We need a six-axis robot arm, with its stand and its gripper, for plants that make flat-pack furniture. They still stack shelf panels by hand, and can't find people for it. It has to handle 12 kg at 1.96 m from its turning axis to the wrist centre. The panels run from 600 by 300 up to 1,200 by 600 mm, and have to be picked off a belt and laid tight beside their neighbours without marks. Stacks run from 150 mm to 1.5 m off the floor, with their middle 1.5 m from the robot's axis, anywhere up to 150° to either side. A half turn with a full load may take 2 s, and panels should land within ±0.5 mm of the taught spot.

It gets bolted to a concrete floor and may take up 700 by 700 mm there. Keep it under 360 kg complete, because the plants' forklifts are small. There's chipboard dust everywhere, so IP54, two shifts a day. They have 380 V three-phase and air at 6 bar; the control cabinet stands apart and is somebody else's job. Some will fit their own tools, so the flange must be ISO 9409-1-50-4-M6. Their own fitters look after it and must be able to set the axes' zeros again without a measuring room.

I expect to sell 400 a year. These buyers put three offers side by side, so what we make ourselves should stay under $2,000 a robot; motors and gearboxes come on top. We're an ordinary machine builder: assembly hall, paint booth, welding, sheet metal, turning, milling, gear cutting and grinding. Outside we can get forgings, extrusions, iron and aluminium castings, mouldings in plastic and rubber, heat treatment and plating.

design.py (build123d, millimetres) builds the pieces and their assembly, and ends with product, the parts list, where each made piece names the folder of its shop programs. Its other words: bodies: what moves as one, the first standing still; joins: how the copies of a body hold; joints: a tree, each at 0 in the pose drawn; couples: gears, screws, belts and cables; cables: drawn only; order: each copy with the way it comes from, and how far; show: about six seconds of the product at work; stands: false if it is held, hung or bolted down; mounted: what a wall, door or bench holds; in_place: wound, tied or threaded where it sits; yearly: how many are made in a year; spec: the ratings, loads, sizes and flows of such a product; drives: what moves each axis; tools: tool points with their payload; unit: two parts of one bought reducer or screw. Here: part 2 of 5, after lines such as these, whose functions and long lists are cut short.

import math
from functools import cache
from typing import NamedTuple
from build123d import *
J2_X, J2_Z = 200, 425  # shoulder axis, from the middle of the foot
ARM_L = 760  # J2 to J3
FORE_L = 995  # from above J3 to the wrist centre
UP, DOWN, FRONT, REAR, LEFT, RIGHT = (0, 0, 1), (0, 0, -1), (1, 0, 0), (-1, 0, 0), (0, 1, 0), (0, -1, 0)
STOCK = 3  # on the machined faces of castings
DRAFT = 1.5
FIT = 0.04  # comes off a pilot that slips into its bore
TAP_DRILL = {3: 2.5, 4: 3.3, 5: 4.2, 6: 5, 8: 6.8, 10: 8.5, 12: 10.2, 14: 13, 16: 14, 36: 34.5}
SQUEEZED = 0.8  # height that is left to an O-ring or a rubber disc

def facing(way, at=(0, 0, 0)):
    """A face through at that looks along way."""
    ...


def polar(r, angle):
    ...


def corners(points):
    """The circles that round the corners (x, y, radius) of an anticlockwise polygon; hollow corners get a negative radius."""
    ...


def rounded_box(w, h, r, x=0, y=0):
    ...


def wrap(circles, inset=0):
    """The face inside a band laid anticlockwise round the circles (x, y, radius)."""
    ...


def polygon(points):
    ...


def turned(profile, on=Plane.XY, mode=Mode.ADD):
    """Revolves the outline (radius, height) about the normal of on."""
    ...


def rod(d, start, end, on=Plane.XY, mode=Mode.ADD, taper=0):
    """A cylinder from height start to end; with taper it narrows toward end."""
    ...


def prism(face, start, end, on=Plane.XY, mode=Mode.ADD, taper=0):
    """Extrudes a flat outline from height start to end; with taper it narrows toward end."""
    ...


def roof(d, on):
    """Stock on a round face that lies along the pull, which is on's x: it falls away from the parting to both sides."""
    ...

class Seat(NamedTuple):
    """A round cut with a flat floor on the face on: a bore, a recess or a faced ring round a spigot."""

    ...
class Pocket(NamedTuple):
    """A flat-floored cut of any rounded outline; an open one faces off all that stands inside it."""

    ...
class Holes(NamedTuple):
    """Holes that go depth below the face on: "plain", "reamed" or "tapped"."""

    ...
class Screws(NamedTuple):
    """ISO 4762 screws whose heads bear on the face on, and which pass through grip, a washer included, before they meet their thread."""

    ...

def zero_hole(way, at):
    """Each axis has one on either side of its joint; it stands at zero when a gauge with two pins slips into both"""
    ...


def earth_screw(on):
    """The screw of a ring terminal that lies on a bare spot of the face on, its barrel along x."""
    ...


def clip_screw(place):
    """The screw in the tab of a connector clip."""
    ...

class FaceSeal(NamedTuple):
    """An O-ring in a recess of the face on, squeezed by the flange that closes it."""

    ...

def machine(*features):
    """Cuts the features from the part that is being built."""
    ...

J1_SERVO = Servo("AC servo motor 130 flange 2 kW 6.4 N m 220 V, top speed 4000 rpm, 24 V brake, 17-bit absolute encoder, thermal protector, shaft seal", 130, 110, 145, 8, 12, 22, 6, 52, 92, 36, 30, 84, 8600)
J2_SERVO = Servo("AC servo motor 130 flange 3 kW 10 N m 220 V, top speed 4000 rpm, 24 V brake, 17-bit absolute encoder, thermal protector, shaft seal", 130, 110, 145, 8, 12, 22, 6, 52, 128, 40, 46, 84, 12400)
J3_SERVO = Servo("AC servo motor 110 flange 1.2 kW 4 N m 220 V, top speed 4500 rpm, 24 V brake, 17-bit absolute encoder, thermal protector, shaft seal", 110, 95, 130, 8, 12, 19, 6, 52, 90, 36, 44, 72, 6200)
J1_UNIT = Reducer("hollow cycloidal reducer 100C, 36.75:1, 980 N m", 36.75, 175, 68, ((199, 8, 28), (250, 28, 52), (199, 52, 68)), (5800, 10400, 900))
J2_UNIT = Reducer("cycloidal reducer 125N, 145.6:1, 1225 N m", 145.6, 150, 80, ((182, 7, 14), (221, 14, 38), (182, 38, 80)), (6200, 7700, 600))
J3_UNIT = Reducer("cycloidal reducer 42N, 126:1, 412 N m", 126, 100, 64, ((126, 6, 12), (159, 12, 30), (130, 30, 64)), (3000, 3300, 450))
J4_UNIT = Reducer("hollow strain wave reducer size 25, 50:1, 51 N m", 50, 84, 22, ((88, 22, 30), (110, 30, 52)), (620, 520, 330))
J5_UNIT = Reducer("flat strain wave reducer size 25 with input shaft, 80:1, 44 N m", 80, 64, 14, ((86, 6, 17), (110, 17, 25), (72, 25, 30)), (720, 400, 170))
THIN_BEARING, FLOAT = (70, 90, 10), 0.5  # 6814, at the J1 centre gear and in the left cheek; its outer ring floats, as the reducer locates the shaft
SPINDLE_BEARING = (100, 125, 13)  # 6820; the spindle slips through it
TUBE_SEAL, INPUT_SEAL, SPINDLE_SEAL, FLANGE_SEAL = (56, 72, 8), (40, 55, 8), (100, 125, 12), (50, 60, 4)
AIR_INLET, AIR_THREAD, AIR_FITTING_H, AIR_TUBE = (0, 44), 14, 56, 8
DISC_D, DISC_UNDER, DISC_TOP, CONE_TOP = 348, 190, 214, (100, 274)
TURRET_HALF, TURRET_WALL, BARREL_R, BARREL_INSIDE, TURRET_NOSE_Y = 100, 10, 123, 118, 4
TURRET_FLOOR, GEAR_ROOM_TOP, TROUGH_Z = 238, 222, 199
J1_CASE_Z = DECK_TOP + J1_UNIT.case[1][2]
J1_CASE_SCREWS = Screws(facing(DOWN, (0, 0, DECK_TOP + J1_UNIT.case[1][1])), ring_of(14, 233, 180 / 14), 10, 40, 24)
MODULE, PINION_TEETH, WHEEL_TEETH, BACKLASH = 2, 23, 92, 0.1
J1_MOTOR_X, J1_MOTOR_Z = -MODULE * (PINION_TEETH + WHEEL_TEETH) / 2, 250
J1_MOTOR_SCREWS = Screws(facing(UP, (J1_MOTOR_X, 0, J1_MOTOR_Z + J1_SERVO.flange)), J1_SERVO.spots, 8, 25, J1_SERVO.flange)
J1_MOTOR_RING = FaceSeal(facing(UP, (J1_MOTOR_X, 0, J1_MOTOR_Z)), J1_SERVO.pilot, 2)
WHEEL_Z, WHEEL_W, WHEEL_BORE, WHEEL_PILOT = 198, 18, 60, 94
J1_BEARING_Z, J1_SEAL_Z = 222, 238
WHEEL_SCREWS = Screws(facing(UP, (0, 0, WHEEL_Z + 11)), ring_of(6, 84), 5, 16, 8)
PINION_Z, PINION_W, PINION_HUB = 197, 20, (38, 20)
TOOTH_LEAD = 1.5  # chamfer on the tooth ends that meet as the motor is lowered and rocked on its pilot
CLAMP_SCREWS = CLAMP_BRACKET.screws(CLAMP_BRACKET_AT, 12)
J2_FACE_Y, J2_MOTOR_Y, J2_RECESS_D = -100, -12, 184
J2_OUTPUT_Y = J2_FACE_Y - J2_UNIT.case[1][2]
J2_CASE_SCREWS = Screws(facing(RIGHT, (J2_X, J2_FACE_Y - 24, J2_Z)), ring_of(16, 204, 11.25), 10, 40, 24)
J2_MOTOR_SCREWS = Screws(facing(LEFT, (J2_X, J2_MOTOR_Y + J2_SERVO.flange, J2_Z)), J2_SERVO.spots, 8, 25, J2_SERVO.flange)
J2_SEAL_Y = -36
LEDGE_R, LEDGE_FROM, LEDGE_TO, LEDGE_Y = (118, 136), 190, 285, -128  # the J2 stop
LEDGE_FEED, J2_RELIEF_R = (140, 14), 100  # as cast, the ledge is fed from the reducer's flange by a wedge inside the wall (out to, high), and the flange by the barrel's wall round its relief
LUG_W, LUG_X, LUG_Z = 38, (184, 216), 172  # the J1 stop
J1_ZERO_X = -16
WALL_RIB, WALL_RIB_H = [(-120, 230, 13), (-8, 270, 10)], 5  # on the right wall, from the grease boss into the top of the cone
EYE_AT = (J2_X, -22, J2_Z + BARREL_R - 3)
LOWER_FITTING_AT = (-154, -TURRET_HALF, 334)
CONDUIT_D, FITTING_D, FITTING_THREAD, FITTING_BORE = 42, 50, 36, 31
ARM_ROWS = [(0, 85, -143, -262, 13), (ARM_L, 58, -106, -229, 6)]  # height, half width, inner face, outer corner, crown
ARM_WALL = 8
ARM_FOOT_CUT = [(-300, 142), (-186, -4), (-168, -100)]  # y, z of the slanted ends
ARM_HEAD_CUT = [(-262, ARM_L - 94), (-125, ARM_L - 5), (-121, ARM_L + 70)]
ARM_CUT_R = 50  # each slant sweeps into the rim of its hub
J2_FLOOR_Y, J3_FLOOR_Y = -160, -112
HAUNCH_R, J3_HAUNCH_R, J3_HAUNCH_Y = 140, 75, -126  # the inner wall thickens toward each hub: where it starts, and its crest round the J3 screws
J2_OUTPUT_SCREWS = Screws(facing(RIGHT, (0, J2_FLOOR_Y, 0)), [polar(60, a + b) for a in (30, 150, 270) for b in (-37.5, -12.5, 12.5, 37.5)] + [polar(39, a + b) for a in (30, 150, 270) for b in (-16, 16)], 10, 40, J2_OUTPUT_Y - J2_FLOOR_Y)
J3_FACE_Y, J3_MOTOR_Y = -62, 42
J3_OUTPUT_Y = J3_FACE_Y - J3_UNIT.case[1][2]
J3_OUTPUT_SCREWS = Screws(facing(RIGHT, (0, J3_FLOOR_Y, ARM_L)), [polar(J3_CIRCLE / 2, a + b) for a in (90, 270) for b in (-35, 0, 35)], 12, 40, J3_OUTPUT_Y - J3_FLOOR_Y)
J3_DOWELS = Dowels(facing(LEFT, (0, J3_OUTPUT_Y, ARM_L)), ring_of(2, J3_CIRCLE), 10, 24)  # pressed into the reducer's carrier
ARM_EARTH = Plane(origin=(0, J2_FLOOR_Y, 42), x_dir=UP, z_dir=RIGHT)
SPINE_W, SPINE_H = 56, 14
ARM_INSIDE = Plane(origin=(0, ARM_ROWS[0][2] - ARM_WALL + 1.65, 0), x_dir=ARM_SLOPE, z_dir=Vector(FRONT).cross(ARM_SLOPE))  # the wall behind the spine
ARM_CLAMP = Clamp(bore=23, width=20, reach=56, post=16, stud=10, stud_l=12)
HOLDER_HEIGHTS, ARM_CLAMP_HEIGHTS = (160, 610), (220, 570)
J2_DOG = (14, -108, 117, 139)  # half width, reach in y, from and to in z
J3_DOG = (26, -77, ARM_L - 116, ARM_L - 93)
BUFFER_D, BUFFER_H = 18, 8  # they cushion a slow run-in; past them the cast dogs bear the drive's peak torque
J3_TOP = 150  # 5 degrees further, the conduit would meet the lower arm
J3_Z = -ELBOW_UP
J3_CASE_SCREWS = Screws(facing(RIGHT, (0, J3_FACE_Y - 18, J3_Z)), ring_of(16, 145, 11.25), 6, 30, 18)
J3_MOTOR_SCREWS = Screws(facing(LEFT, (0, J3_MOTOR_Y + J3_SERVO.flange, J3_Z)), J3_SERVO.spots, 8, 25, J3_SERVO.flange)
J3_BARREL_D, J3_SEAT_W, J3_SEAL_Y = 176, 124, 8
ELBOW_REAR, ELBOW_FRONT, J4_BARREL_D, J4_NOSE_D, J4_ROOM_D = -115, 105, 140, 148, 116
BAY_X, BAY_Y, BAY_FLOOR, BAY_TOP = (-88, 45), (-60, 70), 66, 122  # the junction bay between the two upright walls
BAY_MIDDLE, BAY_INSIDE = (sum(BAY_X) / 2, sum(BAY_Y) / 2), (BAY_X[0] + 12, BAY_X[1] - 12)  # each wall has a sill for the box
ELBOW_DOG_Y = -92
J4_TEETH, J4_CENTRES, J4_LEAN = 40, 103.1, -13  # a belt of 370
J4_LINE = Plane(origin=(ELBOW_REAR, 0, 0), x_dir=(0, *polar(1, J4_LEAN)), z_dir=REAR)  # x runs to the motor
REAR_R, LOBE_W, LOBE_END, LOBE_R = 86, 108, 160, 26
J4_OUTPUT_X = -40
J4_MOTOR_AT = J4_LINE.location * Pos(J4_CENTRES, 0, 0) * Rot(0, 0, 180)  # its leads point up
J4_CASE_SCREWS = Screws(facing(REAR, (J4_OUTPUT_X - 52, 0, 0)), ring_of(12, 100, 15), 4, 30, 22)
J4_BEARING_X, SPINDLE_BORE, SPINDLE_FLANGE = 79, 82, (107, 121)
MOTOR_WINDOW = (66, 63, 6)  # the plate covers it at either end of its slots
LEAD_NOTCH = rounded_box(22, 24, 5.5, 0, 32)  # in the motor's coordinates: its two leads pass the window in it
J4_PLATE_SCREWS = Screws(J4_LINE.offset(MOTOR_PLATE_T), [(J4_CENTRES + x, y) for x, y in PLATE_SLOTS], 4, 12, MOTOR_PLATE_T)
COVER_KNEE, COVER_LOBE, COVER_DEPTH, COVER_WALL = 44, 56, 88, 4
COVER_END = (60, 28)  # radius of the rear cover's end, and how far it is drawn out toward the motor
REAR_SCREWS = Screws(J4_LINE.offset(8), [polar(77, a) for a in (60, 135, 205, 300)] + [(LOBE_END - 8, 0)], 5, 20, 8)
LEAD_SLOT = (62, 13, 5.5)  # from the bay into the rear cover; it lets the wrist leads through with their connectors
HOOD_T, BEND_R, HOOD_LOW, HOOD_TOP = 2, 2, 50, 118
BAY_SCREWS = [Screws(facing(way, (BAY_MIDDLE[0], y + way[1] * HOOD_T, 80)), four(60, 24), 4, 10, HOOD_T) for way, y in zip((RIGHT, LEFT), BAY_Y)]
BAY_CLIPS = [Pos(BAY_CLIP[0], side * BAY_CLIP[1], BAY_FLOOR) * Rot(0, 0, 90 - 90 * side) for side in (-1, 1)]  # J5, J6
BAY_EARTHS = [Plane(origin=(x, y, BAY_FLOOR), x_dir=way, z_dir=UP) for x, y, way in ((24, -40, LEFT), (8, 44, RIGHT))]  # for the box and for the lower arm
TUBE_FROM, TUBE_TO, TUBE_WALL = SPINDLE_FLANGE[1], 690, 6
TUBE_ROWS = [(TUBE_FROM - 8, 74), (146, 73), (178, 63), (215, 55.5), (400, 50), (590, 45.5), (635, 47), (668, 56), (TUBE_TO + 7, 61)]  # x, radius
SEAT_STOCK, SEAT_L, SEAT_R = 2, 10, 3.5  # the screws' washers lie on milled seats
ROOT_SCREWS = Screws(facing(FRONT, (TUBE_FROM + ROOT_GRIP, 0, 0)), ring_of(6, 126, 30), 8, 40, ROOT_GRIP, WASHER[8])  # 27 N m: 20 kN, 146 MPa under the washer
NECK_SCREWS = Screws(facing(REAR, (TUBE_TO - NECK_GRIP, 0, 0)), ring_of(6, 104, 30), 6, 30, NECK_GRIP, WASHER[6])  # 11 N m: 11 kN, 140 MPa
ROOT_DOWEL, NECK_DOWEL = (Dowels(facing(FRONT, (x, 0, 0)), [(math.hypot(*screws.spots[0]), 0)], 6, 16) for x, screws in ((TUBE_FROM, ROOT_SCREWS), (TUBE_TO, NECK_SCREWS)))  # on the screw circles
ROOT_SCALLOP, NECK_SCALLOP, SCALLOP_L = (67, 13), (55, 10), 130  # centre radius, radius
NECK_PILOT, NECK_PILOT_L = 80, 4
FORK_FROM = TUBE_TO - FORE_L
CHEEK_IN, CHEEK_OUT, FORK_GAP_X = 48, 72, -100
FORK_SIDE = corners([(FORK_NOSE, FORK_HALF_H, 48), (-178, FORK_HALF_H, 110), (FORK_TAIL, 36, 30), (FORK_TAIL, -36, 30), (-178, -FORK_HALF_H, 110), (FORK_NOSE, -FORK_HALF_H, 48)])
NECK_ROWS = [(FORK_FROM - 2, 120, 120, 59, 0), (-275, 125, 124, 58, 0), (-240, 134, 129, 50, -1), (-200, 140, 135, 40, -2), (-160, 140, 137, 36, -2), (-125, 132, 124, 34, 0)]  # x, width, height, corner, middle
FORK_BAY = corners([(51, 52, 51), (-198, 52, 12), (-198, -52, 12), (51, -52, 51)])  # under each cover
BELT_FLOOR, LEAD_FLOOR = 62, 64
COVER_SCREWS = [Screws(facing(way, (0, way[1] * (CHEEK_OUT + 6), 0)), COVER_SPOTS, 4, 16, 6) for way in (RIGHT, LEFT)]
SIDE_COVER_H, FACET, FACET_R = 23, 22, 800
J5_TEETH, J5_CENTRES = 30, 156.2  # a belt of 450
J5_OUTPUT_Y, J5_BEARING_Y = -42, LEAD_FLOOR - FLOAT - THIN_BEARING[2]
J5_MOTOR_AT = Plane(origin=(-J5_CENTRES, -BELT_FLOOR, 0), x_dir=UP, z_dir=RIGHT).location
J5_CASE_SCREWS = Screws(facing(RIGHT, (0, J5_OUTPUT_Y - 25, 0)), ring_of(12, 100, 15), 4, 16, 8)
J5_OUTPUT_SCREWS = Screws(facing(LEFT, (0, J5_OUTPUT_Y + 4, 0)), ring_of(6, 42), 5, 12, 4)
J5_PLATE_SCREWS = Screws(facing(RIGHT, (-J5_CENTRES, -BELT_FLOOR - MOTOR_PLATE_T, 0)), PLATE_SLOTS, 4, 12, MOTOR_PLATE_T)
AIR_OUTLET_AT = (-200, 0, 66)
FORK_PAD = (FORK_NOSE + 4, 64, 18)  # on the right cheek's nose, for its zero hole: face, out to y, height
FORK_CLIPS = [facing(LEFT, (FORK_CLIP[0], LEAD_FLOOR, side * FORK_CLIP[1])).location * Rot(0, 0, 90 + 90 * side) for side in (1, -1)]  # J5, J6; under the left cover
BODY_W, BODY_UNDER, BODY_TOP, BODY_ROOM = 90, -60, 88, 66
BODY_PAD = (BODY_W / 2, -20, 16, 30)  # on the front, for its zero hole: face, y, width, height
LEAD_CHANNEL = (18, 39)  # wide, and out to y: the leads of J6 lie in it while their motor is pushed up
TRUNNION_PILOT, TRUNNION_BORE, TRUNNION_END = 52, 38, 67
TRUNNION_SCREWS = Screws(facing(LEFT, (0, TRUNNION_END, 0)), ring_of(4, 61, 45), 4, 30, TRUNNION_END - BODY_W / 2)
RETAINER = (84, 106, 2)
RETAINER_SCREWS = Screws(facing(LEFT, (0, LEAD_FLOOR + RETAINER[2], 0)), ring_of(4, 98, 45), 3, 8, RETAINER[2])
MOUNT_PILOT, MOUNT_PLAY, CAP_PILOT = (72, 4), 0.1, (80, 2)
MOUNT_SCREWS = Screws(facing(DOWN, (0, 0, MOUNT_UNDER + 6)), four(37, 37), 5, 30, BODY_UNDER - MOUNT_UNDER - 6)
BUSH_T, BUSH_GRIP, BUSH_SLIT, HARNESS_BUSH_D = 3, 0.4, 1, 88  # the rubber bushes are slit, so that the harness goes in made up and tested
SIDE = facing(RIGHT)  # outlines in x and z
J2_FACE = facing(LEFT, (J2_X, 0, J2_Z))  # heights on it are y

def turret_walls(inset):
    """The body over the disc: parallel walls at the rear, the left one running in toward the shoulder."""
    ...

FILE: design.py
@cache
def turret_skin():
    ledge = [polar(r, a) for r, angles in ((LEDGE_R[1], (LEDGE_FROM, 240, LEDGE_TO)), (LEDGE_R[0], (LEDGE_TO, 240, LEDGE_FROM))) for a in angles]
    with BuildSketch() as sector:
        with BuildLine():
            ThreePointArc(*ledge[:3])
            Line(*ledge[2:4])
            ThreePointArc(*ledge[3:])
            Line(ledge[5], ledge[0])
        make_face()
        fillet(sector.vertices(), 4)
    lug = corners([(LUG_X[0], LUG_Z, 4), (LUG_X[1], LUG_Z, 4), (LUG_X[1], 300, 4), (150, 300, 4), (150, DISC_UNDER + 3, 4), (LUG_X[0], DISC_UNDER + 3, 4)])
    with BuildPart() as skin:
        add(turret_walls(0))
        fillet([e for e in skin.edges() if e.center().Y < 3 - TURRET_HALF], 2.5)
        add(roof(264, Plane(origin=(0, 0, J1_CASE_Z - 2), x_dir=LEFT, z_dir=DOWN)))
        turned([(0, J1_CASE_Z - 2), (132, J1_CASE_Z - 2), (132, DISC_UNDER - 9), (138, DISC_UNDER - 3.5), (DISC_D / 2, DISC_UNDER), (DISC_D / 2, DISC_TOP - 2), (DISC_D / 2 - 3, DISC_TOP), (DISC_D / 2 - 7, DISC_TOP + 1), CONE_TOP, (0, CONE_TOP[1] + 4)])
        rod(229, 4 - TURRET_HALF, J2_FACE_Y - STOCK, J2_FACE, taper=4)
        prism(sector.sketch.face(), TURRET_HALF - 4, -LEDGE_Y, facing(RIGHT, (J2_X, 0, J2_Z)), taper=DRAFT)
        for side in (1, -1):
            prism(wrap(lug), 0, side * LUG_W / 2, SIDE, taper=DRAFT)
            prism(wrap(corners([(-120, 200, 5), (-120, 252, 5), (-186, 252, 5), (-186, 226, 12), (-160, 200, 5)])), 0, side * 70, SIDE, taper=1)  # under the motor's rear screws
        rod(62, TURRET_HALF - 4, TURRET_HALF + STOCK, facing(RIGHT, (LOWER_FITTING_AT[0], 0, LOWER_FITTING_AT[2])), taper=5)
        rod(26, TURRET_HALF - 10, -J1_GREASE.on.origin.Y, facing(RIGHT, (J1_GREASE.on.origin.X, 0, J1_GREASE.on.origin.Z)), taper=3)
        loft([SIDE.offset(TURRET_HALF - 3 + rise) * wrap(WALL_RIB, rise) for rise in (0, WALL_RIB_H + 1)], ruled=True)
        prism(wrap(rounded_box(34, 16, 4, -22, DISC_TOP - 1)), 150, DISC_D / 2 + 1, SIDE, taper=3)  # pad for the zero hole
        prism(wrap(rounded_box(56, 12, 3, 18, DISC_TOP + 1)), 150, DISC_D / 2 - 5, SIDE, taper=3)  # and the ledge ahead of it
    return skin.part


TOP_WINDOW, REAR_WINDOW = corners([(-196, -82, 12), (60, -82, 12), (60, 49, 12), (-32, 82, 40), (-196, 82, 12)]), rounded_box(132, 100, 14, 0, 292)


@cache
def turret_room():
    wall = TURRET_WALL - TURRET_HALF
    with BuildPart() as room:
        add(turret_walls(TURRET_WALL))
        turned([(0, TROUGH_Z), (DISC_D / 2 - TURRET_WALL, TROUGH_Z), (DISC_D / 2 - TURRET_WALL, TROUGH_Z + 5), (80, CONE_TOP[1] + 2), (0, CONE_TOP[1] + 2)])
        prism(wrap(TOP_WINDOW), 360, 560, mode=Mode.ADD)
        prism(wrap(REAR_WINDOW), -260, -150, Plane.YZ)
        turned([(0, wall), (LEDGE_FEED[0], wall), (BARREL_INSIDE, wall + LEDGE_FEED[1]), (BARREL_INSIDE, 110), (0, 110)], J2_FACE, Mode.SUBTRACT)
        turned([(0, 150), (114, 150), (110, TURRET_FLOOR - 4), (106, TURRET_FLOOR), (0, TURRET_FLOOR)], mode=Mode.SUBTRACT)  # over the gear room
        prism(wrap(rounded_box(200, 134, 5, -160)), 150, TURRET_FLOOR, mode=Mode.SUBTRACT)  # under the motor
        prism(wrap(rounded_box(70, 60, 10, J1_GREASE.on.origin.X - 23, J1_GREASE.on.origin.Z - 18)), 0, 170, SIDE, Mode.SUBTRACT)  # round the grease way
        turned([(0, TURRET_FLOOR - 1), (50, TURRET_FLOOR - 1), (43, J1_MOTOR_Z + STOCK), (0, J1_MOTOR_Z + STOCK)], mode=Mode.SUBTRACT)
        prism(wrap(rounded_box(132, 132, 16, J1_MOTOR_X + 1)), TURRET_FLOOR - 1, J1_MOTOR_Z + STOCK, mode=Mode.SUBTRACT, taper=5)
        rod(38, 60, J2_X - 62, facing(FRONT, (0, 14, J2_Z - 50)))  # way for the J2 motor's leads
    return room.part


@cache
def turret_bores():
    pilot = J1_UNIT.case[2][0] / 2
    with BuildPart() as bores:
        turned([(0, J1_CASE_Z - 6), (pilot - STOCK, J1_CASE_Z - 6), (pilot - STOCK, GEAR_ROOM_TOP - 6), (pilot - 7, GEAR_ROOM_TOP - 2), (42, GEAR_ROOM_TOP - 2), (42, J1_BEARING_Z + 7), (30, J1_BEARING_Z + 7), (30, J1_MOTOR_Z + 6), (0, J1_MOTOR_Z + 6)])
        rod(60, PINION_Z - 4, J1_MOTOR_Z + 6, facing(UP, (J1_MOTOR_X, 0, 0)))
        turned([(0, J2_FACE_Y - STOCK - 1), (88, J2_FACE_Y - STOCK - 1), (88, -72), (J2_RELIEF_R - 4, -71), (J2_RELIEF_R, -67), (J2_RELIEF_R, J2_SEAL_Y - 5), (J2_RELIEF_R - 3, J2_SEAL_Y - 2), (21, J2_SEAL_Y - 2),
                (21, J2_MOTOR_Y + STOCK), (J2_RECESS_D / 2 - 3, J2_MOTOR_Y + STOCK), (J2_RECESS_D / 2, J2_MOTOR_Y + 6), (J2_RECESS_D / 2 + 3, TURRET_HALF), (0, TURRET_HALF)], J2_FACE)
    return bores.part


J1_GREASE = Holes(facing(RIGHT, (-132, -118, 216)), [(0, 0)], 10, 12, "tapped", False)
J1_GREASE_WAY = Holes(J1_GREASE.on, [(0, 0)], TAP_DRILL[10], 97)
J2_GREASE = Holes(facing(REAR, (J2_X - BARREL_INSIDE, -54, J2_Z)), [(0, 0)], 10, BARREL_INSIDE - J2_RELIEF_R + 1, "tapped")
TURRET_SOLE = Seat(facing(DOWN, (0, 0, J1_CASE_Z)), 272, STOCK + 2)
TURRET_PILOT = Seat(facing(DOWN, (0, 0, J1_CASE_Z + 18)), J1_UNIT.case[2][0], 18, lead=18)
TURRET_BEARING = Seat(facing(DOWN, (0, 0, J1_BEARING_Z + THIN_BEARING[2] + FLOAT)), THIN_BEARING[1], THIN_BEARING[2] + FLOAT + 2, lead=THIN_BEARING[2] + FLOAT + 2)
TURRET_RELIEF = Seat(TURRET_BEARING.on.offset(-2), THIN_BEARING[1] - 7, 2)
TURRET_J1_DATUM = Seat(facing(DOWN, (0, 0, J1_SEAL_Z + 1)), 66, 8)  # the bores that are cut from the far side are centred on this one
TURRET_MOTOR_PAD = Pocket(facing(UP, (0, 0, J1_MOTOR_Z)), rounded_box(134, 134, 11, J1_MOTOR_X), 24)
TURRET_BOSS = Seat(facing(UP, (0, 0, J1_MOTOR_Z)), 90, STOCK)
TURRET_MOTOR_PILOT = Seat(facing(UP, (J1_MOTOR_X, 0, J1_MOTOR_Z - 6)), J1_SERVO.pilot, 6)
TURRET_SEAL = Seat(facing(UP, (0, 0, J1_SEAL_Z)), TUBE_SEAL[1], J1_MOTOR_Z - J1_SEAL_Z, lead=J1_MOTOR_Z - J1_SEAL_Z)
TURRET_J2_FACE = Seat(facing(RIGHT, (J2_X, J2_FACE_Y, J2_Z)), 231, STOCK)
TURRET_J2_PILOT = Seat(facing(RIGHT, (J2_X, J2_FACE_Y + 44, J2_Z)), J2_UNIT.case[2][0], 44, lead=44)
TURRET_J2_SEAL = Seat(facing(RIGHT, (J2_X, J2_SEAL_Y + INPUT_SEAL[2], J2_Z)), INPUT_SEAL[1], INPUT_SEAL[2] + 2, lead=INPUT_SEAL[2] + 2)
TURRET_J2_DATUM = Seat(facing(RIGHT, (J2_X, J2_MOTOR_Y - 5, J2_Z)), 47, J2_MOTOR_Y - 5 - J2_SEAL_Y - INPUT_SEAL[2])
TURRET_J2_MOTOR = Seat(J2_FACE.offset(J2_MOTOR_Y), J2_RECESS_D - 8, STOCK)
TURRET_J2_MOTOR_PILOT = Seat(J2_FACE.offset(J2_MOTOR_Y - 6), J2_SERVO.pilot, 6, lead=6)
TURRET_FITTING_PAD = Seat(facing(RIGHT, LOWER_FITTING_AT), 64, STOCK)
TURRET_FITTING = Holes(facing(RIGHT, LOWER_FITTING_AT), [(0, 0)], FITTING_THREAD, TURRET_WALL + 2, "tapped")
TURRET_EYE_PAD = Seat(facing(UP, EYE_AT), 28, 3)
TURRET_EYE = Holes(facing(UP, EYE_AT), [(0, 0)], 10, 20, "tapped", False)  # for an eye bolt DIN 580 M10, for 230 kg: it lifts base and turret alone, then a plug takes its place; the whole arm is hoisted in slings round turret and elbow
J1_VENT = Holes(facing(UP, (34, -60, TURRET_FLOOR)), [(0, 0)], 10, TURRET_FLOOR - GEAR_ROOM_TOP + 2, "tapped")
TURRET_DRAINS = Holes(facing(UP, (0, 0, GEAR_ROOM_TOP + 8)), [(-120, 78), (-120, -78)], 8, GEAR_ROOM_TOP + 8 - J1_CASE_Z)  # also hold the casting down while it is cut
TURRET_ZEROS = [zero_hole(RIGHT, (J1_ZERO_X, -DISC_D / 2 - 1, DISC_TOP - 1)), zero_hole(FRONT, (J2_X + BARREL_R - 2, J2_FACE_Y + 12, J2_Z))]
TURRET_HOLES = [CLAMP_SCREWS.tapped(), J1_CASE_SCREWS.tapped(), J1_MOTOR_SCREWS.tapped(), J2_CASE_SCREWS.tapped(), J2_MOTOR_SCREWS.tapped(), TURRET_EYE, TURRET_FITTING, J1_GREASE_WAY, J1_GREASE, J1_VENT, J2_GREASE, *TURRET_ZEROS]


def make_turret():
    with BuildPart() as turret:
        add(turret_skin())
        add(turret_room(), mode=Mode.SUBTRACT)
        add(turret_bores(), mode=Mode.SUBTRACT)
        machine(TURRET_SOLE, TURRET_PILOT, TURRET_BEARING, TURRET_RELIEF, TURRET_J1_DATUM)
        machine(TURRET_MOTOR_PAD, TURRET_BOSS, TURRET_MOTOR_PILOT, J1_MOTOR_RING.recess, TURRET_SEAL, TURRET_EYE_PAD)
        machine(TURRET_J2_FACE, TURRET_J2_PILOT, TURRET_J2_SEAL, TURRET_J2_DATUM, TURRET_FITTING_PAD)
        machine(TURRET_J2_MOTOR, TURRET_J2_MOTOR_PILOT, TURRET_DRAINS, *TURRET_HOLES)
    return turret.part


def arm_section(row, inset):
    z, half, inner, outer, crown = row
    outline = corners([(0, inner + 2, 500), (-half, inner, 14), (-half, outer - 2, 13), (0, outer - 2 - 1.6 * crown, 0.4 * half**2 / crown), (half, outer - 2, 13), (half, inner, 14)])
    return Pos(0, 0, z) * wrap(outline, inset)


def arm_tube(inset):
    """The arm before its ends are cut off: a tapering box that runs round both axes."""
    sections = [arm_section(row, inset) for row in ARM_ROWS]
    with BuildPart() as tube:
        loft(sections, ruled=True)
        for section, row, way in zip(sections, ARM_ROWS, (LEFT, RIGHT)):
            revolve(section.split(Plane.YZ), Axis((0, 0, row[0]), way), 180)
    return tube.part


def arm_ends():
    """The two wedges that leave the screw circles open."""
    with BuildPart() as ends:
        for cut in (ARM_FOOT_CUT, ARM_HEAD_CUT):
            wedge = polygon([*cut, (cut[0][0], cut[2][1])])
            prism(wedge.fillet_2d(ARM_CUT_R, wedge.vertices().sort_by_distance(cut[1])[:1]), -100, 100, Plane.YZ)
    return ends.part


@cache
def arm_skin():
    (_, _, low, _, _), (_, _, high, _, _) = ARM_ROWS
    spine = [Pos(0, low + (high - low) * z / ARM_L, z) * wrap(corners([(SPINE_W / 2 + 6, -5, 1), (SPINE_W / 2 - 4, SPINE_H, 6), (0, SPINE_H + 1, 60), (4 - SPINE_W / 2, SPINE_H, 6), (-SPINE_W / 2 - 6, -5, 1)])) for z in (J2_DOG[3] + 4, J3_DOG[2] + 4)]
    with BuildPart() as skin:
        add(arm_tube(0))
        rod(164, low - 4, J2_OUTPUT_Y + 6, facing(LEFT))
        rod(113, high - 8, J3_OUTPUT_Y + 5, facing(LEFT, (0, 0, ARM_L)))
        add([roof(164, facing(LEFT, (0, J2_OUTPUT_Y + 6, 0))), roof(113, facing(LEFT, (0, J3_OUTPUT_Y + 5, ARM_L)))])
        loft(spine, ruled=True)
        for (half, reach, z0, z1), root in ((J2_DOG, low), (J3_DOG, high - 10)):
            for side in (1, -1):
                prism(wrap(rounded_box(reach - root, z1 - z0, 4, (reach + root) / 2, (z0 + z1) / 2)), 0, side * half, Plane.YZ, taper=DRAFT)
    return skin.part


@cache
def arm_room():
    with BuildPart() as room:
        add(arm_tube(ARM_WALL))
        turned([(0, -120), (HAUNCH_R, -120), (HAUNCH_R, -141), (80, J2_FLOOR_Y - STOCK), (0, J2_FLOOR_Y - STOCK)], facing(LEFT), Mode.SUBTRACT)
        turned([(0, -90), (HAUNCH_R, -90), (HAUNCH_R, -115), (J3_HAUNCH_R, J3_HAUNCH_Y), (53, J3_HAUNCH_Y), (46, J3_FLOOR_Y - STOCK), (0, J3_FLOOR_Y - STOCK)], facing(LEFT, (0, 0, ARM_L)), Mode.SUBTRACT)
    return room.part


ARM_J2_RIM = Seat(facing(LEFT, (0, J2_OUTPUT_Y + 4, 0)), 170, STOCK + 1)
ARM_J2_PILOT = Seat(facing(LEFT, (0, J2_OUTPUT_Y, 0)), J2_UNIT.output_d, 4, lead=4)
ARM_J3_RIM = Seat(facing(LEFT, (0, J3_OUTPUT_Y + 3, ARM_L)), 118, STOCK + 1)
ARM_J3_PILOT = Seat(facing(LEFT, (0, J3_OUTPUT_Y, ARM_L)), J3_UNIT.output_d, 3, lead=3)
ARM_RINGS = [FaceSeal(pilot.on, 10, 2) for pilot in (ARM_J2_PILOT, ARM_J3_PILOT)]  # round the grease ways
ARM_J3_SLOTS = J3_DOWELS.slots()  # the pilot alone centres the carrier; its dowels clock it
ARM_J2_FLOOR = Seat(J2_OUTPUT_SCREWS.on, 142, STOCK)
ARM_J3_FLOOR = Seat(J3_OUTPUT_SCREWS.on, 90, STOCK)
ARM_FIXTURE_HOLES = Holes(facing(RIGHT, (0, J2_FLOOR_Y - STOCK, 0)), [(56, 74), (-56, 74), (28, ARM_L - 61), (-28, ARM_L - 61)], 8, 60)  # screws through them hold the casting down while it is cut
ARM_NIPPLES = [Holes(screws.on, [(0, 0)], 6, screws.grip, "tapped") for screws in (J2_OUTPUT_SCREWS, J3_OUTPUT_SCREWS)]
ARM_BUFFERS = [Holes(facing(way, (way[0] * half, reach - 11, (z0 + z1) / 2)), [(0, 0)], 5, 8, "tapped", False) for half, reach, z0, z1 in (J2_DOG, J3_DOG) for way in (FRONT, REAR)]
ARM_ZEROS = [zero_hole(FRONT, (ARM_ROWS[0][1], J2_FLOOR_Y + 3, 0)), zero_hole(FRONT, (56.5, J3_OUTPUT_Y - 8, ARM_L))]
ARM_CLAMP_HOLES = Holes(ARM_INSIDE.reverse().offset(ARM_WALL + SPINE_H), [(z, 0) for z in HOLDER_HEIGHTS + ARM_CLAMP_HEIGHTS], ARM_CLAMP.stud, ARM_WALL + SPINE_H, "tapped")

ARM_DIMPLE = Holes(J3_OUTPUT_SCREWS.on, [(0, -16)], 12, 4, through=False)
ARM_HOLES = [ARM_CLAMP_HOLES, ARM_DIMPLE, J2_OUTPUT_SCREWS.clear(), J3_OUTPUT_SCREWS.clear(), earth_screw(ARM_EARTH).tapped(), *ARM_NIPPLES, *ARM_BUFFERS, *ARM_ZEROS]


def make_lower_arm():
    with BuildPart() as arm:
        add(arm_skin())
        add(arm_ends(), mode=Mode.SUBTRACT)
        add(arm_room(), mode=Mode.SUBTRACT)
        machine(ARM_J2_RIM, ARM_J2_PILOT, ARM_J3_RIM, ARM_J3_PILOT, *ARM_J3_SLOTS, *(ring.recess for ring in ARM_RINGS), ARM_J2_FLOOR, ARM_J3_FLOOR)
        machine(ARM_FIXTURE_HOLES, *ARM_HOLES)
    return arm.part


ALONG = facing(FRONT)  # heights on it are x
J3_FACE = facing(LEFT, (0, 0, J3_Z))  # heights on it are y


def rear_outline(main=REAR_R, inset=0, short=0):
    """Round J4, with a lobe round its motor."""
    return [(0, 0, main), *((LOBE_END - LOBE_R - short, side * (LOBE_W / 2 - LOBE_R), LOBE_R - inset) for side in (-1, 1))]


@cache
def elbow_skin():
    rear, front = ELBOW_REAR - STOCK, ELBOW_FRONT + STOCK
    web = corners([(-70, J3_Z + 10, 8), (76, J3_Z + 10, 8), (96, -30, 8), (-76, -30, 8)])
    (back, ahead), floor = (BAY_INSIDE[0] + STOCK, BAY_INSIDE[1] - STOCK), BAY_FLOOR + STOCK + 2
    saddle = corners([(rear - 1, 20, 4), (BAY_X[1] + 18, 20, 4), (BAY_X[1] + 18, BAY_TOP + 1, 5), (ahead, BAY_TOP + 1, 4), (ahead, floor, 5), (back, floor, 5), (back, BAY_TOP + 1, 4), (rear - 1, BAY_TOP + 1, 4)])
    gusset = corners([(-114, -60, 4), (-86, J3_Z - 12, 4), (-60, J3_Z - 12, 4), (-60, -60, 4)])
    dog = corners([(74, J3_Z + 30, 5), (120, J3_Z + 30, 5), (112, J3_Z + 74, 14), (92, J3_Z + 98, 7), (58, J3_Z + 58, 5)])
    strike = -J3_DOG[0] - BUFFER_H + 2  # the upper dog is laid out as it stands on the lower arm's buffer; its draft takes the 2 off
    upper_dog = Pos(0, J3_Z) * Rot(0, 0, -J3_TOP - 1) * wrap(corners([(strike, -80, 4), (strike - 26, -68, 4), (strike - 28, -106, 8), (strike, -120, 4)]))
    with BuildPart() as end_wall:
        prism(wrap(rear_outline()), 10, -40, J4_LINE)
        prism(polygon([(rear + 1, -170), (BAY_X[0] - 1, -170), (BAY_X[0] + 2, 0), (BAY_X[0] - 1, 170), (rear + 1, 170), (rear - 2, 0)]), -150, 150, mode=Mode.INTERSECT)
    with BuildPart() as skin:
        turned([(0, rear + 4), (J4_BARREL_D / 2, rear + 4), (J4_BARREL_D / 2, -4), (J4_BARREL_D / 2 + 2, 0), (J4_BARREL_D / 2 + 2, 50), (J4_NOSE_D / 2, 56), (J4_NOSE_D / 2, front - 1), (0, front - 1)], ALONG)
        add([end_wall.part, roof(J4_NOSE_D, ALONG.offset(front - 1))])
        for y in (BAY_Y[0] - STOCK, BAY_Y[1] + STOCK):
            prism(wrap(saddle), 0, -y, SIDE, taper=1)
        rod(J3_BARREL_D + 3, 0, J3_FACE_Y - STOCK, J3_FACE, taper=DRAFT)
        rod(J3_BARREL_D + 3, 0, 4, J3_FACE, taper=45)
        for y in (-56, 22):
            prism(wrap(web), 0, -y, SIDE, taper=DRAFT)
        prism(wrap(rounded_box(J3_SEAT_W + 2, J3_SEAT_W + 2, 9)), 0, J3_MOTOR_Y + STOCK, J3_FACE, taper=DRAFT)
        for y in (-14, 14):
            prism(wrap(gusset), 0, y, SIDE, taper=DRAFT)
        prism(wrap(dog), 0, -ELBOW_DOG_Y, SIDE, taper=DRAFT)  # the lower stop of J3
        prism(upper_dog, 0, -ELBOW_DOG_Y, SIDE, taper=DRAFT)  # and the upper
        prism(wrap(rounded_box(114, 34, 4, 45, 8)), 55, J4_NOSE_D / 2 + 1, SIDE, taper=4)  # side pad
    return skin.part


@cache
def elbow_room():
    shoulder = J4_OUTPUT_X - J4_UNIT.case[1][1]
    with BuildPart() as room:
        turned([(0, ELBOW_REAR - 2 * STOCK), (53, ELBOW_REAR - 2 * STOCK), (53, shoulder - STOCK), (41, shoulder - STOCK), (41, shoulder + 18), (J4_ROOM_D / 2 - 4, shoulder + 18), (J4_ROOM_D / 2, shoulder + 22),
                (J4_ROOM_D / 2, ELBOW_FRONT + STOCK + 2), (0, ELBOW_FRONT + STOCK + 2)], ALONG)
        turned([(0, J3_FACE_Y - STOCK - 1), (62, J3_FACE_Y - STOCK - 1), (62, -28), (54, -28), (46, J3_SEAL_Y - 2), (22, J3_SEAL_Y - 2), (22, 24), (42, 32), (42, J3_MOTOR_Y + STOCK + 1), (0, J3_MOTOR_Y + STOCK + 1)], J3_FACE)
    return room.part


ELBOW_J3_FACE = Seat(facing(RIGHT, (0, J3_FACE_Y, J3_Z)), 165, 34)
ELBOW_J3_PILOT = Seat(facing(RIGHT, (0, J3_FACE_Y + 36, J3_Z)), J3_UNIT.case[2][0], 36, lead=36)
ELBOW_J3_SEAL = Seat(facing(RIGHT, (0, J3_SEAL_Y + INPUT_SEAL[2], J3_Z)), INPUT_SEAL[1], INPUT_SEAL[2] + 2, lead=INPUT_SEAL[2] + 2)
ELBOW_J3_DATUM = Seat(facing(RIGHT, (0, J3_SEAL_Y + INPUT_SEAL[2] + 10, J3_Z)), 48, 10)  # the motor's pilot is centred on this bore
ELBOW_J3_MOTOR = Pocket(J3_FACE.offset(J3_MOTOR_Y), rounded_box(J3_SEAT_W + 2, J3_SEAT_W + 2, 11), STOCK)
ELBOW_J3_MOTOR_PILOT = Seat(J3_FACE.offset(J3_MOTOR_Y - 6), J3_SERVO.pilot, 6, lead=6)
ELBOW_SILLS, ELBOW_BAY = (Pocket(facing(UP, (*BAY_MIDDLE, floor)), rounded_box(x[1] - x[0], BAY_Y[1] - BAY_Y[0] + 32, 11), BAY_TOP - floor + 2) for x, floor in ((BAY_X, HOOD_TOP - HOOD_T - BEND_R), (BAY_INSIDE, BAY_FLOOR)))
ELBOW_BAY_SIDES = [Pocket(facing(way, (BAY_MIDDLE[0], y, 88)), rounded_box(BAY_X[1] - BAY_X[0], 86, 6), 32) for way, y in zip((RIGHT, LEFT), BAY_Y)]
ELBOW_REAR_FACE = Pocket(facing(REAR, (ELBOW_REAR, 0, 0)), corners([(-95, -130, 12), (80, -130, 12), (185, -5, 12), (160, 105, 12), (-95, 105, 12)]), 2 * STOCK, open=True)
ELBOW_J4_WELL = Seat(facing(REAR, (J4_OUTPUT_X - J4_UNIT.case[1][1], 0, 0)), J4_UNIT.case[1][0] + 2, 45, lead=45)
ELBOW_J4_PILOT = Seat(facing(REAR, (J4_OUTPUT_X - 11, 0, 0)), J4_UNIT.case[0][0], 19, lead=19)
ELBOW_WINDOW = Pocket(J4_LINE.offset(ELBOW_REAR - BAY_X[0] - 2), rounded_box(*MOTOR_WINDOW, J4_CENTRES), BAY_X[0] - ELBOW_REAR + 2)
ELBOW_NOTCH = Pocket(Plane(J4_MOTOR_AT).offset(-ELBOW_WINDOW.height), LEAD_NOTCH, ELBOW_WINDOW.height)
ELBOW_LEAD_SLOT = Pocket(facing(REAR, (BAY_INSIDE[0] + 0.5, 0, BAY_FLOOR - 1 + LEAD_SLOT[1] / 2)), rounded_box(*LEAD_SLOT), BAY_INSIDE[0] + 0.5 - ELBOW_REAR)
ELBOW_NOSE = Seat(ALONG.offset(ELBOW_FRONT), J4_NOSE_D + 4, 16)
ELBOW_BEARING = Seat(ALONG.offset(J4_BEARING_X), SPINDLE_BEARING[1] - 0.03, ELBOW_FRONT - J4_BEARING_X, lead=ELBOW_FRONT - J4_BEARING_X)
J3_GREASE = Holes(facing(DOWN, (0, -16, J3_Z - J3_BARREL_D / 2)), [(0, 0)], 10, 12, "tapped", False, above=2)
J3_GREASE_WAY = Holes(J3_GREASE.on, [(0, 0)], TAP_DRILL[10], 42, above=2)
ELBOW_ZEROS = [zero_hole(FRONT, (J3_BARREL_D / 2, J3_FACE_Y + 12, J3_Z)), zero_hole(RIGHT, (ELBOW_FRONT - 10, -J4_NOSE_D / 2 - 1, 0))]
ELBOW_HOLES = [J4_CASE_SCREWS.tapped(), J3_GREASE_WAY, J3_GREASE, *(clip_screw(place).tapped() for place in BAY_CLIPS), *(earth_screw(on).tapped() for on in BAY_EARTHS), *ELBOW_ZEROS]


def make_elbow_housing():
    with BuildPart() as elbow:
        add(elbow_skin())
        add(elbow_room(), mode=Mode.SUBTRACT)
        machine(ELBOW_J3_FACE, ELBOW_J3_PILOT, ELBOW_J3_SEAL, ELBOW_J3_DATUM, J3_CASE_SCREWS.tapped(), ELBOW_J3_MOTOR, ELBOW_J3_MOTOR_PILOT, J3_MOTOR_SCREWS.tapped())
        machine(ELBOW_BAY, ELBOW_SILLS, *ELBOW_BAY_SIDES, *(screws.tapped() for screws in BAY_SCREWS))
        machine(ELBOW_REAR_FACE, ELBOW_J4_WELL, ELBOW_J4_PILOT, ELBOW_WINDOW, ELBOW_NOTCH, ELBOW_LEAD_SLOT, J4_PLATE_SCREWS.tapped(), REAR_SCREWS.tapped())
        machine(ELBOW_NOSE, ELBOW_BEARING, *ELBOW_HOLES)
    return elbow.part


def rear_shell(inset):
    """A low lobe over the belt, and a cone with an oval end over the leads."""
    knee, lobe, end = COVER_KNEE - inset / 4, COVER_LOBE - 1.25 * inset, COVER_DEPTH - 1.5 * inset
    levels = [(-STOCK - (inset > 0), rear_outline()), (knee, rear_outline(REAR_R - 1.5, 1.5)), (end, rear_outline(COVER_END[0], 12, 16))]
    slope = (REAR_R - 1.5 - COVER_END[0]) / (end - knee)
    with BuildPart() as kept:
        rod(2 * LOBE_END + 20, -2 * STOCK, lobe)
        loft([Pos(0, 0, z) * wrap([(x, 0, COVER_END[0] + 1 + slope * (end - z)) for x in (0, COVER_END[1])], inset) for z in (knee, end + 1)], ruled=True)
    with BuildPart() as shell:
        loft([Pos(0, 0, z) * wrap(outline, inset) for z, outline in levels], ruled=True)
        add(kept.part, mode=Mode.INTERSECT)
        fillet(shell.faces().sort_by(Axis.Z)[-1].edges(), 6 - inset)
    return shell.part


def screw_notch(spot, r):
    return wrap([(*spot, r), (*tuple(Vector(spot) + Vector(spot).normalized() * 16)[:2], r + 1)])


@cache
def rear_cover_skin():
    with BuildPart() as skin:
        add(rear_shell(0))
        for spot in REAR_SCREWS.spots:
            prism(screw_notch(spot, 7.5), COVER_DEPTH, REAR_SCREWS.grip + 2, mode=Mode.SUBTRACT, taper=1.2)
    return skin.part


@cache
def rear_cover_room():
    with BuildPart() as room:
        add(rear_shell(COVER_WALL))
        for spot in REAR_SCREWS.spots:
            prism(screw_notch(spot, 7.5 + COVER_WALL), COVER_DEPTH, -STOCK - 2, mode=Mode.SUBTRACT, taper=1.2)
    return room.part


REAR_COVER_RIM = Pocket(facing(DOWN), rear_outline(REAR_R + 2, -2), STOCK, open=True)
REAR_COVER_HOLES = REAR_SCREWS.seen_from(J4_LINE.location).clear(sink=3)


def make_rear_cover():
    with BuildPart() as cover:
        add(rear_cover_skin())
        add(rear_cover_room(), mode=Mode.SUBTRACT)
        machine(REAR_COVER_RIM, REAR_COVER_HOLES)
    return cover.part


@cache
def tube_skin():
    rows = TUBE_ROWS
    with BuildPart() as body:
        with BuildSketch():
            with BuildLine():
                for before, start, end, after in zip([rows[0], *rows], rows, rows[1:], [*rows[2:], rows[-1]]):
                    third = (end[0] - start[0]) / 3
                    leaving, arriving = tube_slope(before, start, end), tube_slope(start, end, after)
                    Bezier(start, (start[0] + third, start[1] + third * leaving), (end[0] - third, end[1] - third * arriving), end)
                Polyline(rows[-1], (rows[-1][0] + 4, 0), (rows[0][0] - 5, 0), rows[0])  # the ends have draft
            make_face()
        revolve(axis=Axis.X)
    return body.part


def tube_slope(a, b, c):
    """The slope at row b of a curve that doesn't overshoot its rows."""
    rates = [(q[1] - p[1]) / (q[0] - p[0]) for p, q in ((a, b), (b, c)) if p != q]
    return 2 * rates[0] * rates[-1] / (rates[0] + rates[-1]) if rates[0] * rates[-1] > 0 else 0


@cache
def tube_room():
    start, end = TUBE_ROWS[0][0] - 6, TUBE_ROWS[-1][0] + 5
    with BuildPart() as room:
        turned([(0, start), (35, start), (36, 130), (47, 165), *((r - TUBE_WALL, x) for x, r in TUBE_ROWS[3:6]), (39, 665), (34, 685), (34, end), (0, end)], ALONG)
    return room.part


@cache
def tube_scallops():
    with BuildPart() as scallops:
        for screws, (centre, r) in ((ROOT_SCREWS, ROOT_SCALLOP), (NECK_SCREWS, NECK_SCALLOP)):
            for x, y in screws.spots:
                angle = math.degrees(math.atan2(y, x))
                prism(wrap([(*polar(centre, angle), r), (*polar(centre + 10, angle), r + 2)]), SEAT_STOCK, SCALLOP_L, screws.seat)
    return scallops.part


TUBE_ROOT = Seat(facing(REAR, (TUBE_FROM, 0, 0)), 154, 8, lead=5, spigot=SPINDLE_BORE - FIT)
TUBE_ROOT_END = Seat(facing(REAR, (TUBE_FROM - 5, 0, 0)), 154, 2 * STOCK)
TUBE_NECK = Seat(ALONG.offset(TUBE_TO), 128, 7, lead=NECK_PILOT_L, spigot=NECK_PILOT - FIT)
TUBE_NECK_END = Seat(ALONG.offset(TUBE_TO + NECK_PILOT_L), 128, 2 * STOCK)


def washer_seat(screws, spot):
    """A pocket at the head of a scallop, milled from the side; its end wall is the seat."""
    flat, out = screws.washer[1] + 1, (screws.on.from_local_coords(spot) - screws.on.origin).normalized()
    floor = Plane(origin=screws.seat.from_local_coords(spot) - out * (flat / 2), x_dir=screws.on.z_dir, z_dir=out)
    return Pocket(floor, rounded_box(SEAT_L, flat + 2 * SEAT_R, SEAT_R, SEAT_L / 2), flat + 4)


TUBE_SEATS = [[washer_seat(screws, spot) for spot in screws.spots] for screws in (ROOT_SCREWS, NECK_SCREWS)]


def make_forearm_tube():
    with BuildPart() as tube:
        add(tube_skin())
        add(tube_room(), mode=Mode.SUBTRACT)
        add(tube_scallops(), mode=Mode.SUBTRACT)
        machine(TUBE_ROOT_END, TUBE_ROOT, TUBE_NECK_END, TUBE_NECK, *TUBE_SEATS[0], *TUBE_SEATS[1], ROOT_SCREWS.clear(), NECK_SCREWS.clear(), ROOT_DOWEL.over(), NECK_DOWEL.under())
    return tube.part


def neck_section(x, w, h, r, z):
    """A rounded section whose top and bottom are crowned for draft."""
    side, high = w / 2 - r, h / 2 - r
    crown = high + side / 25
    return ALONG.offset(x) * wrap([(u, z + v, r) for u, v in ((side, high), (0, crown), (-side, high), (-side, -high), (0, -crown), (side, -high))])


@cache
def fork_skin():
    with BuildPart() as skin:
        loft([neck_section(*row) for row in NECK_ROWS])
        add(roof(118, facing(REAR, (NECK_ROWS[0][0], 0, 0))))
        for side in (1, -1):
            prism(wrap(FORK_SIDE, -1.5), 0, side * (CHEEK_OUT + STOCK), SIDE, taper=1.1)
        for way, floor in ((RIGHT, BELT_FLOOR), (LEFT, LEAD_FLOOR)):
            prism(wrap(FORK_BAY, 2), CHEEK_OUT + STOCK, floor + 2, facing(way), Mode.SUBTRACT, taper=5)
        prism(wrap(rounded_box(20, FORK_PAD[2] + 2, 3, FORK_PAD[0] - 9)), 0, FORK_PAD[1], SIDE, taper=1.1)
        rod(30, 50, AIR_OUTLET_AT[2] + 2, facing(UP, (*AIR_OUTLET_AT[:2], 0)))
        add(roof(30, Plane(origin=Vector(AIR_OUTLET_AT) + (0, 0, 2), x_dir=LEFT, z_dir=UP)))
    return skin.part


@cache
def fork_room():
    with BuildPart() as room:
        rows = [(FORK_FROM - 5, 68, 68, 33), (-284, 74, 74, 36), (-262, 108, 108, 50), (-205, 116, 116, 34), (-170, 110, 116, 24), (FORK_GAP_X - 8, 110, 116, 22)]
        loft([ALONG.offset(x) * wrap(rounded_box(w, h, r)) for x, w, h, r in rows], ruled=True)
    return room.part


def fork_gap():
    with BuildPart() as gap:
        prism(wrap(rounded_box(200, 2 * CHEEK_IN, 8, FORK_GAP_X + 100)), -80, 80)
        rod(J5_UNIT.case[0][0] - 2 * STOCK, 0, CHEEK_OUT, facing(RIGHT), taper=1)
        rod(THIN_BEARING[1] - 6 - 2 * STOCK, 0, CHEEK_OUT, facing(LEFT), taper=1)
    return gap.part


FORK_ROOT = Seat(facing(REAR, (FORK_FROM, 0, 0)), 128, STOCK + 1)
FORK_PILOT_DEPTH = NECK_PILOT_L + SQUEEZED * BUSH_T
FORK_PILOT = Seat(facing(REAR, (FORK_FROM + FORK_PILOT_DEPTH, 0, 0)), NECK_PILOT, FORK_PILOT_DEPTH, lead=FORK_PILOT_DEPTH)
FORK_FACES = [Pocket(facing(way, (0, way[1] * CHEEK_OUT, 0)), [(x, z, r + 4) for x, z, r in FORK_SIDE], STOCK, open=True) for way in (RIGHT, LEFT)]
FORK_BAYS = [Pocket(facing(way, (0, way[1] * floor, 0)), FORK_BAY, CHEEK_OUT - floor) for way, floor in ((RIGHT, BELT_FLOOR), (LEFT, LEAD_FLOOR))]
FORK_J5_SEAT = Seat(facing(RIGHT, (0, J5_OUTPUT_Y - J5_UNIT.case[1][1], 0)), J5_UNIT.case[1][0] + 2, CHEEK_OUT + J5_OUTPUT_Y - J5_UNIT.case[1][1])
FORK_J5_PILOT = Seat(facing(RIGHT, (0, 1 - CHEEK_IN, 0)), J5_UNIT.case[0][0], 12, lead=12)
FORK_WINDOWS = [Pocket(facing(way, (-J5_CENTRES, way[1] * 48, 0)), rounded_box(*MOTOR_WINDOW), floor - 48) for way, floor in ((RIGHT, BELT_FLOOR), (LEFT, LEAD_FLOOR))]
FORK_NOTCH = Pocket(Plane(J5_MOTOR_AT).offset(CHEEK_IN - BELT_FLOOR), LEAD_NOTCH, CHEEK_OUT - CHEEK_IN)
FORK_RETAINER_SEAT = Seat(facing(LEFT, (0, LEAD_FLOOR, 0)), RETAINER[1] + 1, CHEEK_OUT - LEAD_FLOOR)
FORK_BEARING = Seat(facing(LEFT, (0, J5_BEARING_Y - FLOAT, 0)), THIN_BEARING[1], THIN_BEARING[2] + 2 * FLOAT, lead=THIN_BEARING[2] + 2 * FLOAT)
FORK_SHOULDER = Seat(facing(LEFT, (0, CHEEK_IN - 1, 0)), THIN_BEARING[1] - 6, 7)
FORK_AIR_PAD = Seat(facing(UP, AIR_OUTLET_AT), 32, STOCK)
FORK_AIR_HOLE = Holes(facing(UP, AIR_OUTLET_AT), [(0, 0)], AIR_THREAD, 12, "tapped")
FORK_ROOT_HOLES = NECK_SCREWS.seen_from(Pos(FORE_L, 0, 0)).tapped()
FORK_DOWEL = NECK_DOWEL.seen_from(Pos(FORE_L, 0, 0)).over()
FORK_CLIP_HOLES = [clip_screw(place).tapped() for place in FORK_CLIPS]
FORK_ZERO = zero_hole(FRONT, (FORK_PAD[0], -CHEEK_IN - 5.5, 0))


def make_fork():
    with BuildPart() as fork:
        add(fork_skin())
        add(fork_gap(), mode=Mode.SUBTRACT)
        add(fork_room(), mode=Mode.SUBTRACT)
        machine(FORK_ROOT, FORK_PILOT, FORK_ROOT_HOLES, FORK_DOWEL, FORK_AIR_PAD, FORK_AIR_HOLE, *FORK_FACES, *FORK_BAYS, *FORK_WINDOWS, FORK_NOTCH, *(screws.tapped() for screws in COVER_SCREWS))
        machine(FORK_J5_SEAT, FORK_J5_PILOT, J5_CASE_SCREWS.tapped(11), J5_PLATE_SCREWS.tapped(14), FORK_RETAINER_SEAT, FORK_BEARING, FORK_SHOULDER, RETAINER_SCREWS.tapped(), *FORK_CLIP_HOLES, FORK_ZERO)
    return fork.part


def cover_crown(levels, lift, side):
    """A crown through (height, inset, tail drawn in), with the sweeping facet along its lower edge.
    side 1: the right cover, over the J5 belt; -1: its mirror image, over the J6 leads."""
    with BuildPart() as crown:
        loft([Pos(0, 0, z) * wrap([(x + tail * (x < -100), y, r) for x, y, r in FORK_SIDE], inset) for z, inset, tail in levels])
        slope = Plane(origin=(-215, -22, SIDE_COVER_H - lift), x_dir=FRONT, z_dir=(0, *polar(1, 180 + FACET)))
        rod(2 * FACET_R, -60, 80, slope.shift_origin(slope.origin + slope.y_dir * FACET_R), Mode.SUBTRACT)
        if side < 0:
            mirror(about=Plane.XZ, mode=Mode.REPLACE)
    return crown.part


@cache
def side_cover_skin(side):
    return cover_crown([(-STOCK, -0.2, 0), (6, 0.6, 3), (14, 2.5, 11), (20, 8, 22), (SIDE_COVER_H, 18, 30)], 0, side)


@cache
def side_cover_room(side):
    return cover_crown([(-STOCK - 1, 13, 14), (5, 13.5, 16), (11, 14.5, 19), (16, 17, 25), (SIDE_COVER_H - COVER_WALL, 24, 30)], COVER_WALL, side)


SIDE_COVER_RIM = Pocket(facing(DOWN), [(x, z, r + 2) for x, z, r in FORK_SIDE], STOCK, open=True)
SIDE_COVER_HOLES = Screws(Plane.XY.offset(6), *COVER_SCREWS[0][1:]).clear(sink=SIDE_COVER_H - 6)


def side_cover(side):
    with BuildPart() as cover:
        add(side_cover_skin(side))
        add(side_cover_room(side), mode=Mode.SUBTRACT)
        machine(SIDE_COVER_RIM, SIDE_COVER_HOLES)
    return cover.part


def make_right_cover():
    return side_cover(1)


def make_left_cover():
    return side_cover(-1)


def dome(rows, crown):
    """A tapering column between two rounded squares (height, side, corner radius), rounded over at the top."""
    with BuildPart() as column:
        loft([Pos(0, 0, z) * wrap(rounded_box(w, w, r)) for z, w, r in rows], ruled=True)
        fillet(column.faces().sort_by(Axis.Z)[-1].edges(), crown)
    return column.part


@cache
def wrist_body_room():
    with BuildPart() as room:
        add(dome([(BODY_UNDER - STOCK - 1, BODY_ROOM + 2, 8), (BODY_TOP - 7, BODY_ROOM + 1, 24)], 23))
        prism(wrap(rounded_box(LEAD_CHANNEL[0], 16, 3, 0, LEAD_CHANNEL[1] - 8)), BODY_UNDER - STOCK - 1, 0)
    return room.part


@cache
def wrist_body_skin():
    sole, out = BODY_UNDER - STOCK, BODY_W / 2 + 2
    with BuildPart() as pads:  # for reducer and trunnion
        prism(wrap([(0, 0, 36), (0, -130, 39)]), -60, 60, SIDE)
        prism(polygon([(-out - 2, sole), (out + 2, sole), (out, 40), (-out, 40)]), -50, 50, Plane.YZ, Mode.INTERSECT)
    with BuildPart() as skin:
        add(dome([(BODY_UNDER - STOCK, BODY_W, 10), (BODY_TOP, BODY_W - 8, 31)], 30))
        add(pads.part)
        prism(wrap(rounded_box(*BODY_PAD[2:], 2, BODY_PAD[1])), BODY_PAD[0] - 6, BODY_PAD[0], ALONG)
    return skin.part


BODY_SOLE = Pocket(facing(DOWN, (0, 0, BODY_UNDER)), rounded_box(100, 100, 6), STOCK, open=True)
BODY_SIDES = [Pocket(facing(way, (0, way[1] * BODY_W / 2, -12)), rounded_box(84, 110, 6), STOCK + 1, open=True) for way in (RIGHT, LEFT)]
BODY_J5_PILOT = Seat(facing(RIGHT, (0, J5_OUTPUT_Y, 0)), J5_UNIT.output_d, 3, lead=3)
BODY_TRUNNION_BORE = Seat(facing(LEFT, (0, 31, 0)), TRUNNION_PILOT, BODY_W / 2 - 31, lead=BODY_W / 2 - 31)
BODY_PILOT = Pocket(facing(DOWN, (0, 0, BODY_UNDER + MOUNT_PILOT[1] + 1)), rounded_box(MOUNT_PILOT[0], MOUNT_PILOT[0], 9), MOUNT_PILOT[1] + 1, lead=True)
BODY_J5_HOLES = J5_OUTPUT_SCREWS.clear(sink=8)
BODY_ZERO = zero_hole(FRONT, (*BODY_PAD[:2], 0))


def make_wrist_body():
    with BuildPart() as body:
        add(wrist_body_skin())
        add(wrist_body_room(), mode=Mode.SUBTRACT)
        machine(BODY_SOLE, BODY_PILOT, MOUNT_SCREWS.tapped(), *BODY_SIDES, BODY_J5_PILOT, BODY_TRUNNION_BORE, BODY_J5_HOLES, TRUNNION_SCREWS.tapped(13), BODY_ZERO)
    return body.part


# ================================================================ turned and milled pieces
def broken(points):
    """A turned outline in which a corner (radius, height, size) is chamfered."""
    outline = []
    for k, point in enumerate(points):
        here = Vector(point[:2])
        ends = [here + (Vector(p[:2]) - here).normalized() * point[2] for p in (points[k - 1], points[(k + 1) % len(points)])] if len(point) > 2 else [here]
        outline += [(round(p.X, 3), round(p.Y, 3)) for p in ends]
    return outline


def pitch_radius(teeth):
    return MODULE * teeth / 2

def gear_outline(teeth):
    """Involute teeth of 20 degrees, the first on +X."""
    pitch, alpha = pitch_radius(teeth), math.radians(20)
    base, root, tip = pitch * math.cos(alpha), pitch - 1.25 * MODULE, pitch + MODULE

    def half_angle(r):
        pressure = math.acos(min(base / r, 1))
        return math.degrees((math.pi * MODULE / 2 - BACKLASH) / (2 * pitch) + math.tan(alpha) - alpha - math.tan(pressure) + pressure)

    radii, step, edges = [root + (tip - root) * k / 6 for k in range(7)], 360 / teeth, []
    for middle in (k * step for k in range(teeth)):
        rising, falling = ([Vector(polar(r, middle + side * half_angle(r))) for r in radii[::-side]] for side in (-1, 1))
        edges += [Edge.make_spline(rising), Edge.make_three_point_arc(rising[-1], polar(tip, middle), falling[0]), Edge.make_spline(falling),
                  Edge.make_three_point_arc(falling[-1], polar(root, middle + step / 2), polar(root, middle + step - half_angle(root)))]
    return Face(Wire(edges))


def cut_teeth(teeth, width):
    prism(Face(Wire.make_circle(pitch_radius(teeth) + 2 * MODULE), [gear_outline(teeth).outer_wire()]), 0, width, mode=Mode.SUBTRACT)


def set_screw_hole(d, r, bore, z, angle=0):
    """A radial tapped hole from radius r into the bore."""
    return Holes(Plane(origin=(*polar(r, angle), z), x_dir=UP, z_dir=(*polar(1, angle), 0)), [(0, 0)], d, r - bore / 2 + 1, "tapped")


WHEEL_JOURNAL = J1_BEARING_Z - WHEEL_Z
WHEEL_PROFILE = broken([(WHEEL_PILOT / 2, 0, 0.5), (pitch_radius(WHEEL_TEETH) + MODULE + 0.01, 0), (pitch_radius(WHEEL_TEETH) + MODULE + 0.01, WHEEL_W, TOOTH_LEAD), (THIN_BEARING[0] / 2 + 2, WHEEL_W), (THIN_BEARING[0] / 2 + 2, WHEEL_JOURNAL), (THIN_BEARING[0] / 2 + 0.01, WHEEL_JOURNAL),
                        (THIN_BEARING[0] / 2 + 0.01, WHEEL_JOURNAL + THIN_BEARING[2], 0.8), (WHEEL_BORE / 2, WHEEL_JOURNAL + THIN_BEARING[2], 0.5), (WHEEL_BORE / 2, 3, 0.5), (WHEEL_PILOT / 2, 3)])
WHEEL_HOLES = WHEEL_SCREWS.seen_from(Pos(0, 0, WHEEL_Z)).clear(sink=7)


def make_centre_gear():
    with BuildPart() as wheel:
        turned(WHEEL_PROFILE)
        cut_teeth(WHEEL_TEETH, WHEEL_W)
        machine(WHEEL_HOLES)
    return wheel.part


PINION_PROFILE = broken([(J1_SERVO.shaft / 2, 0, 0.5), (pitch_radius(PINION_TEETH) + MODULE + 0.01, 0, TOOTH_LEAD), (pitch_radius(PINION_TEETH) + MODULE + 0.01, PINION_W), (PINION_HUB[0] / 2, PINION_W), (PINION_HUB[0] / 2, PINION_W + PINION_HUB[1], 1), (J1_SERVO.shaft / 2, PINION_W + PINION_HUB[1], 0.8)])
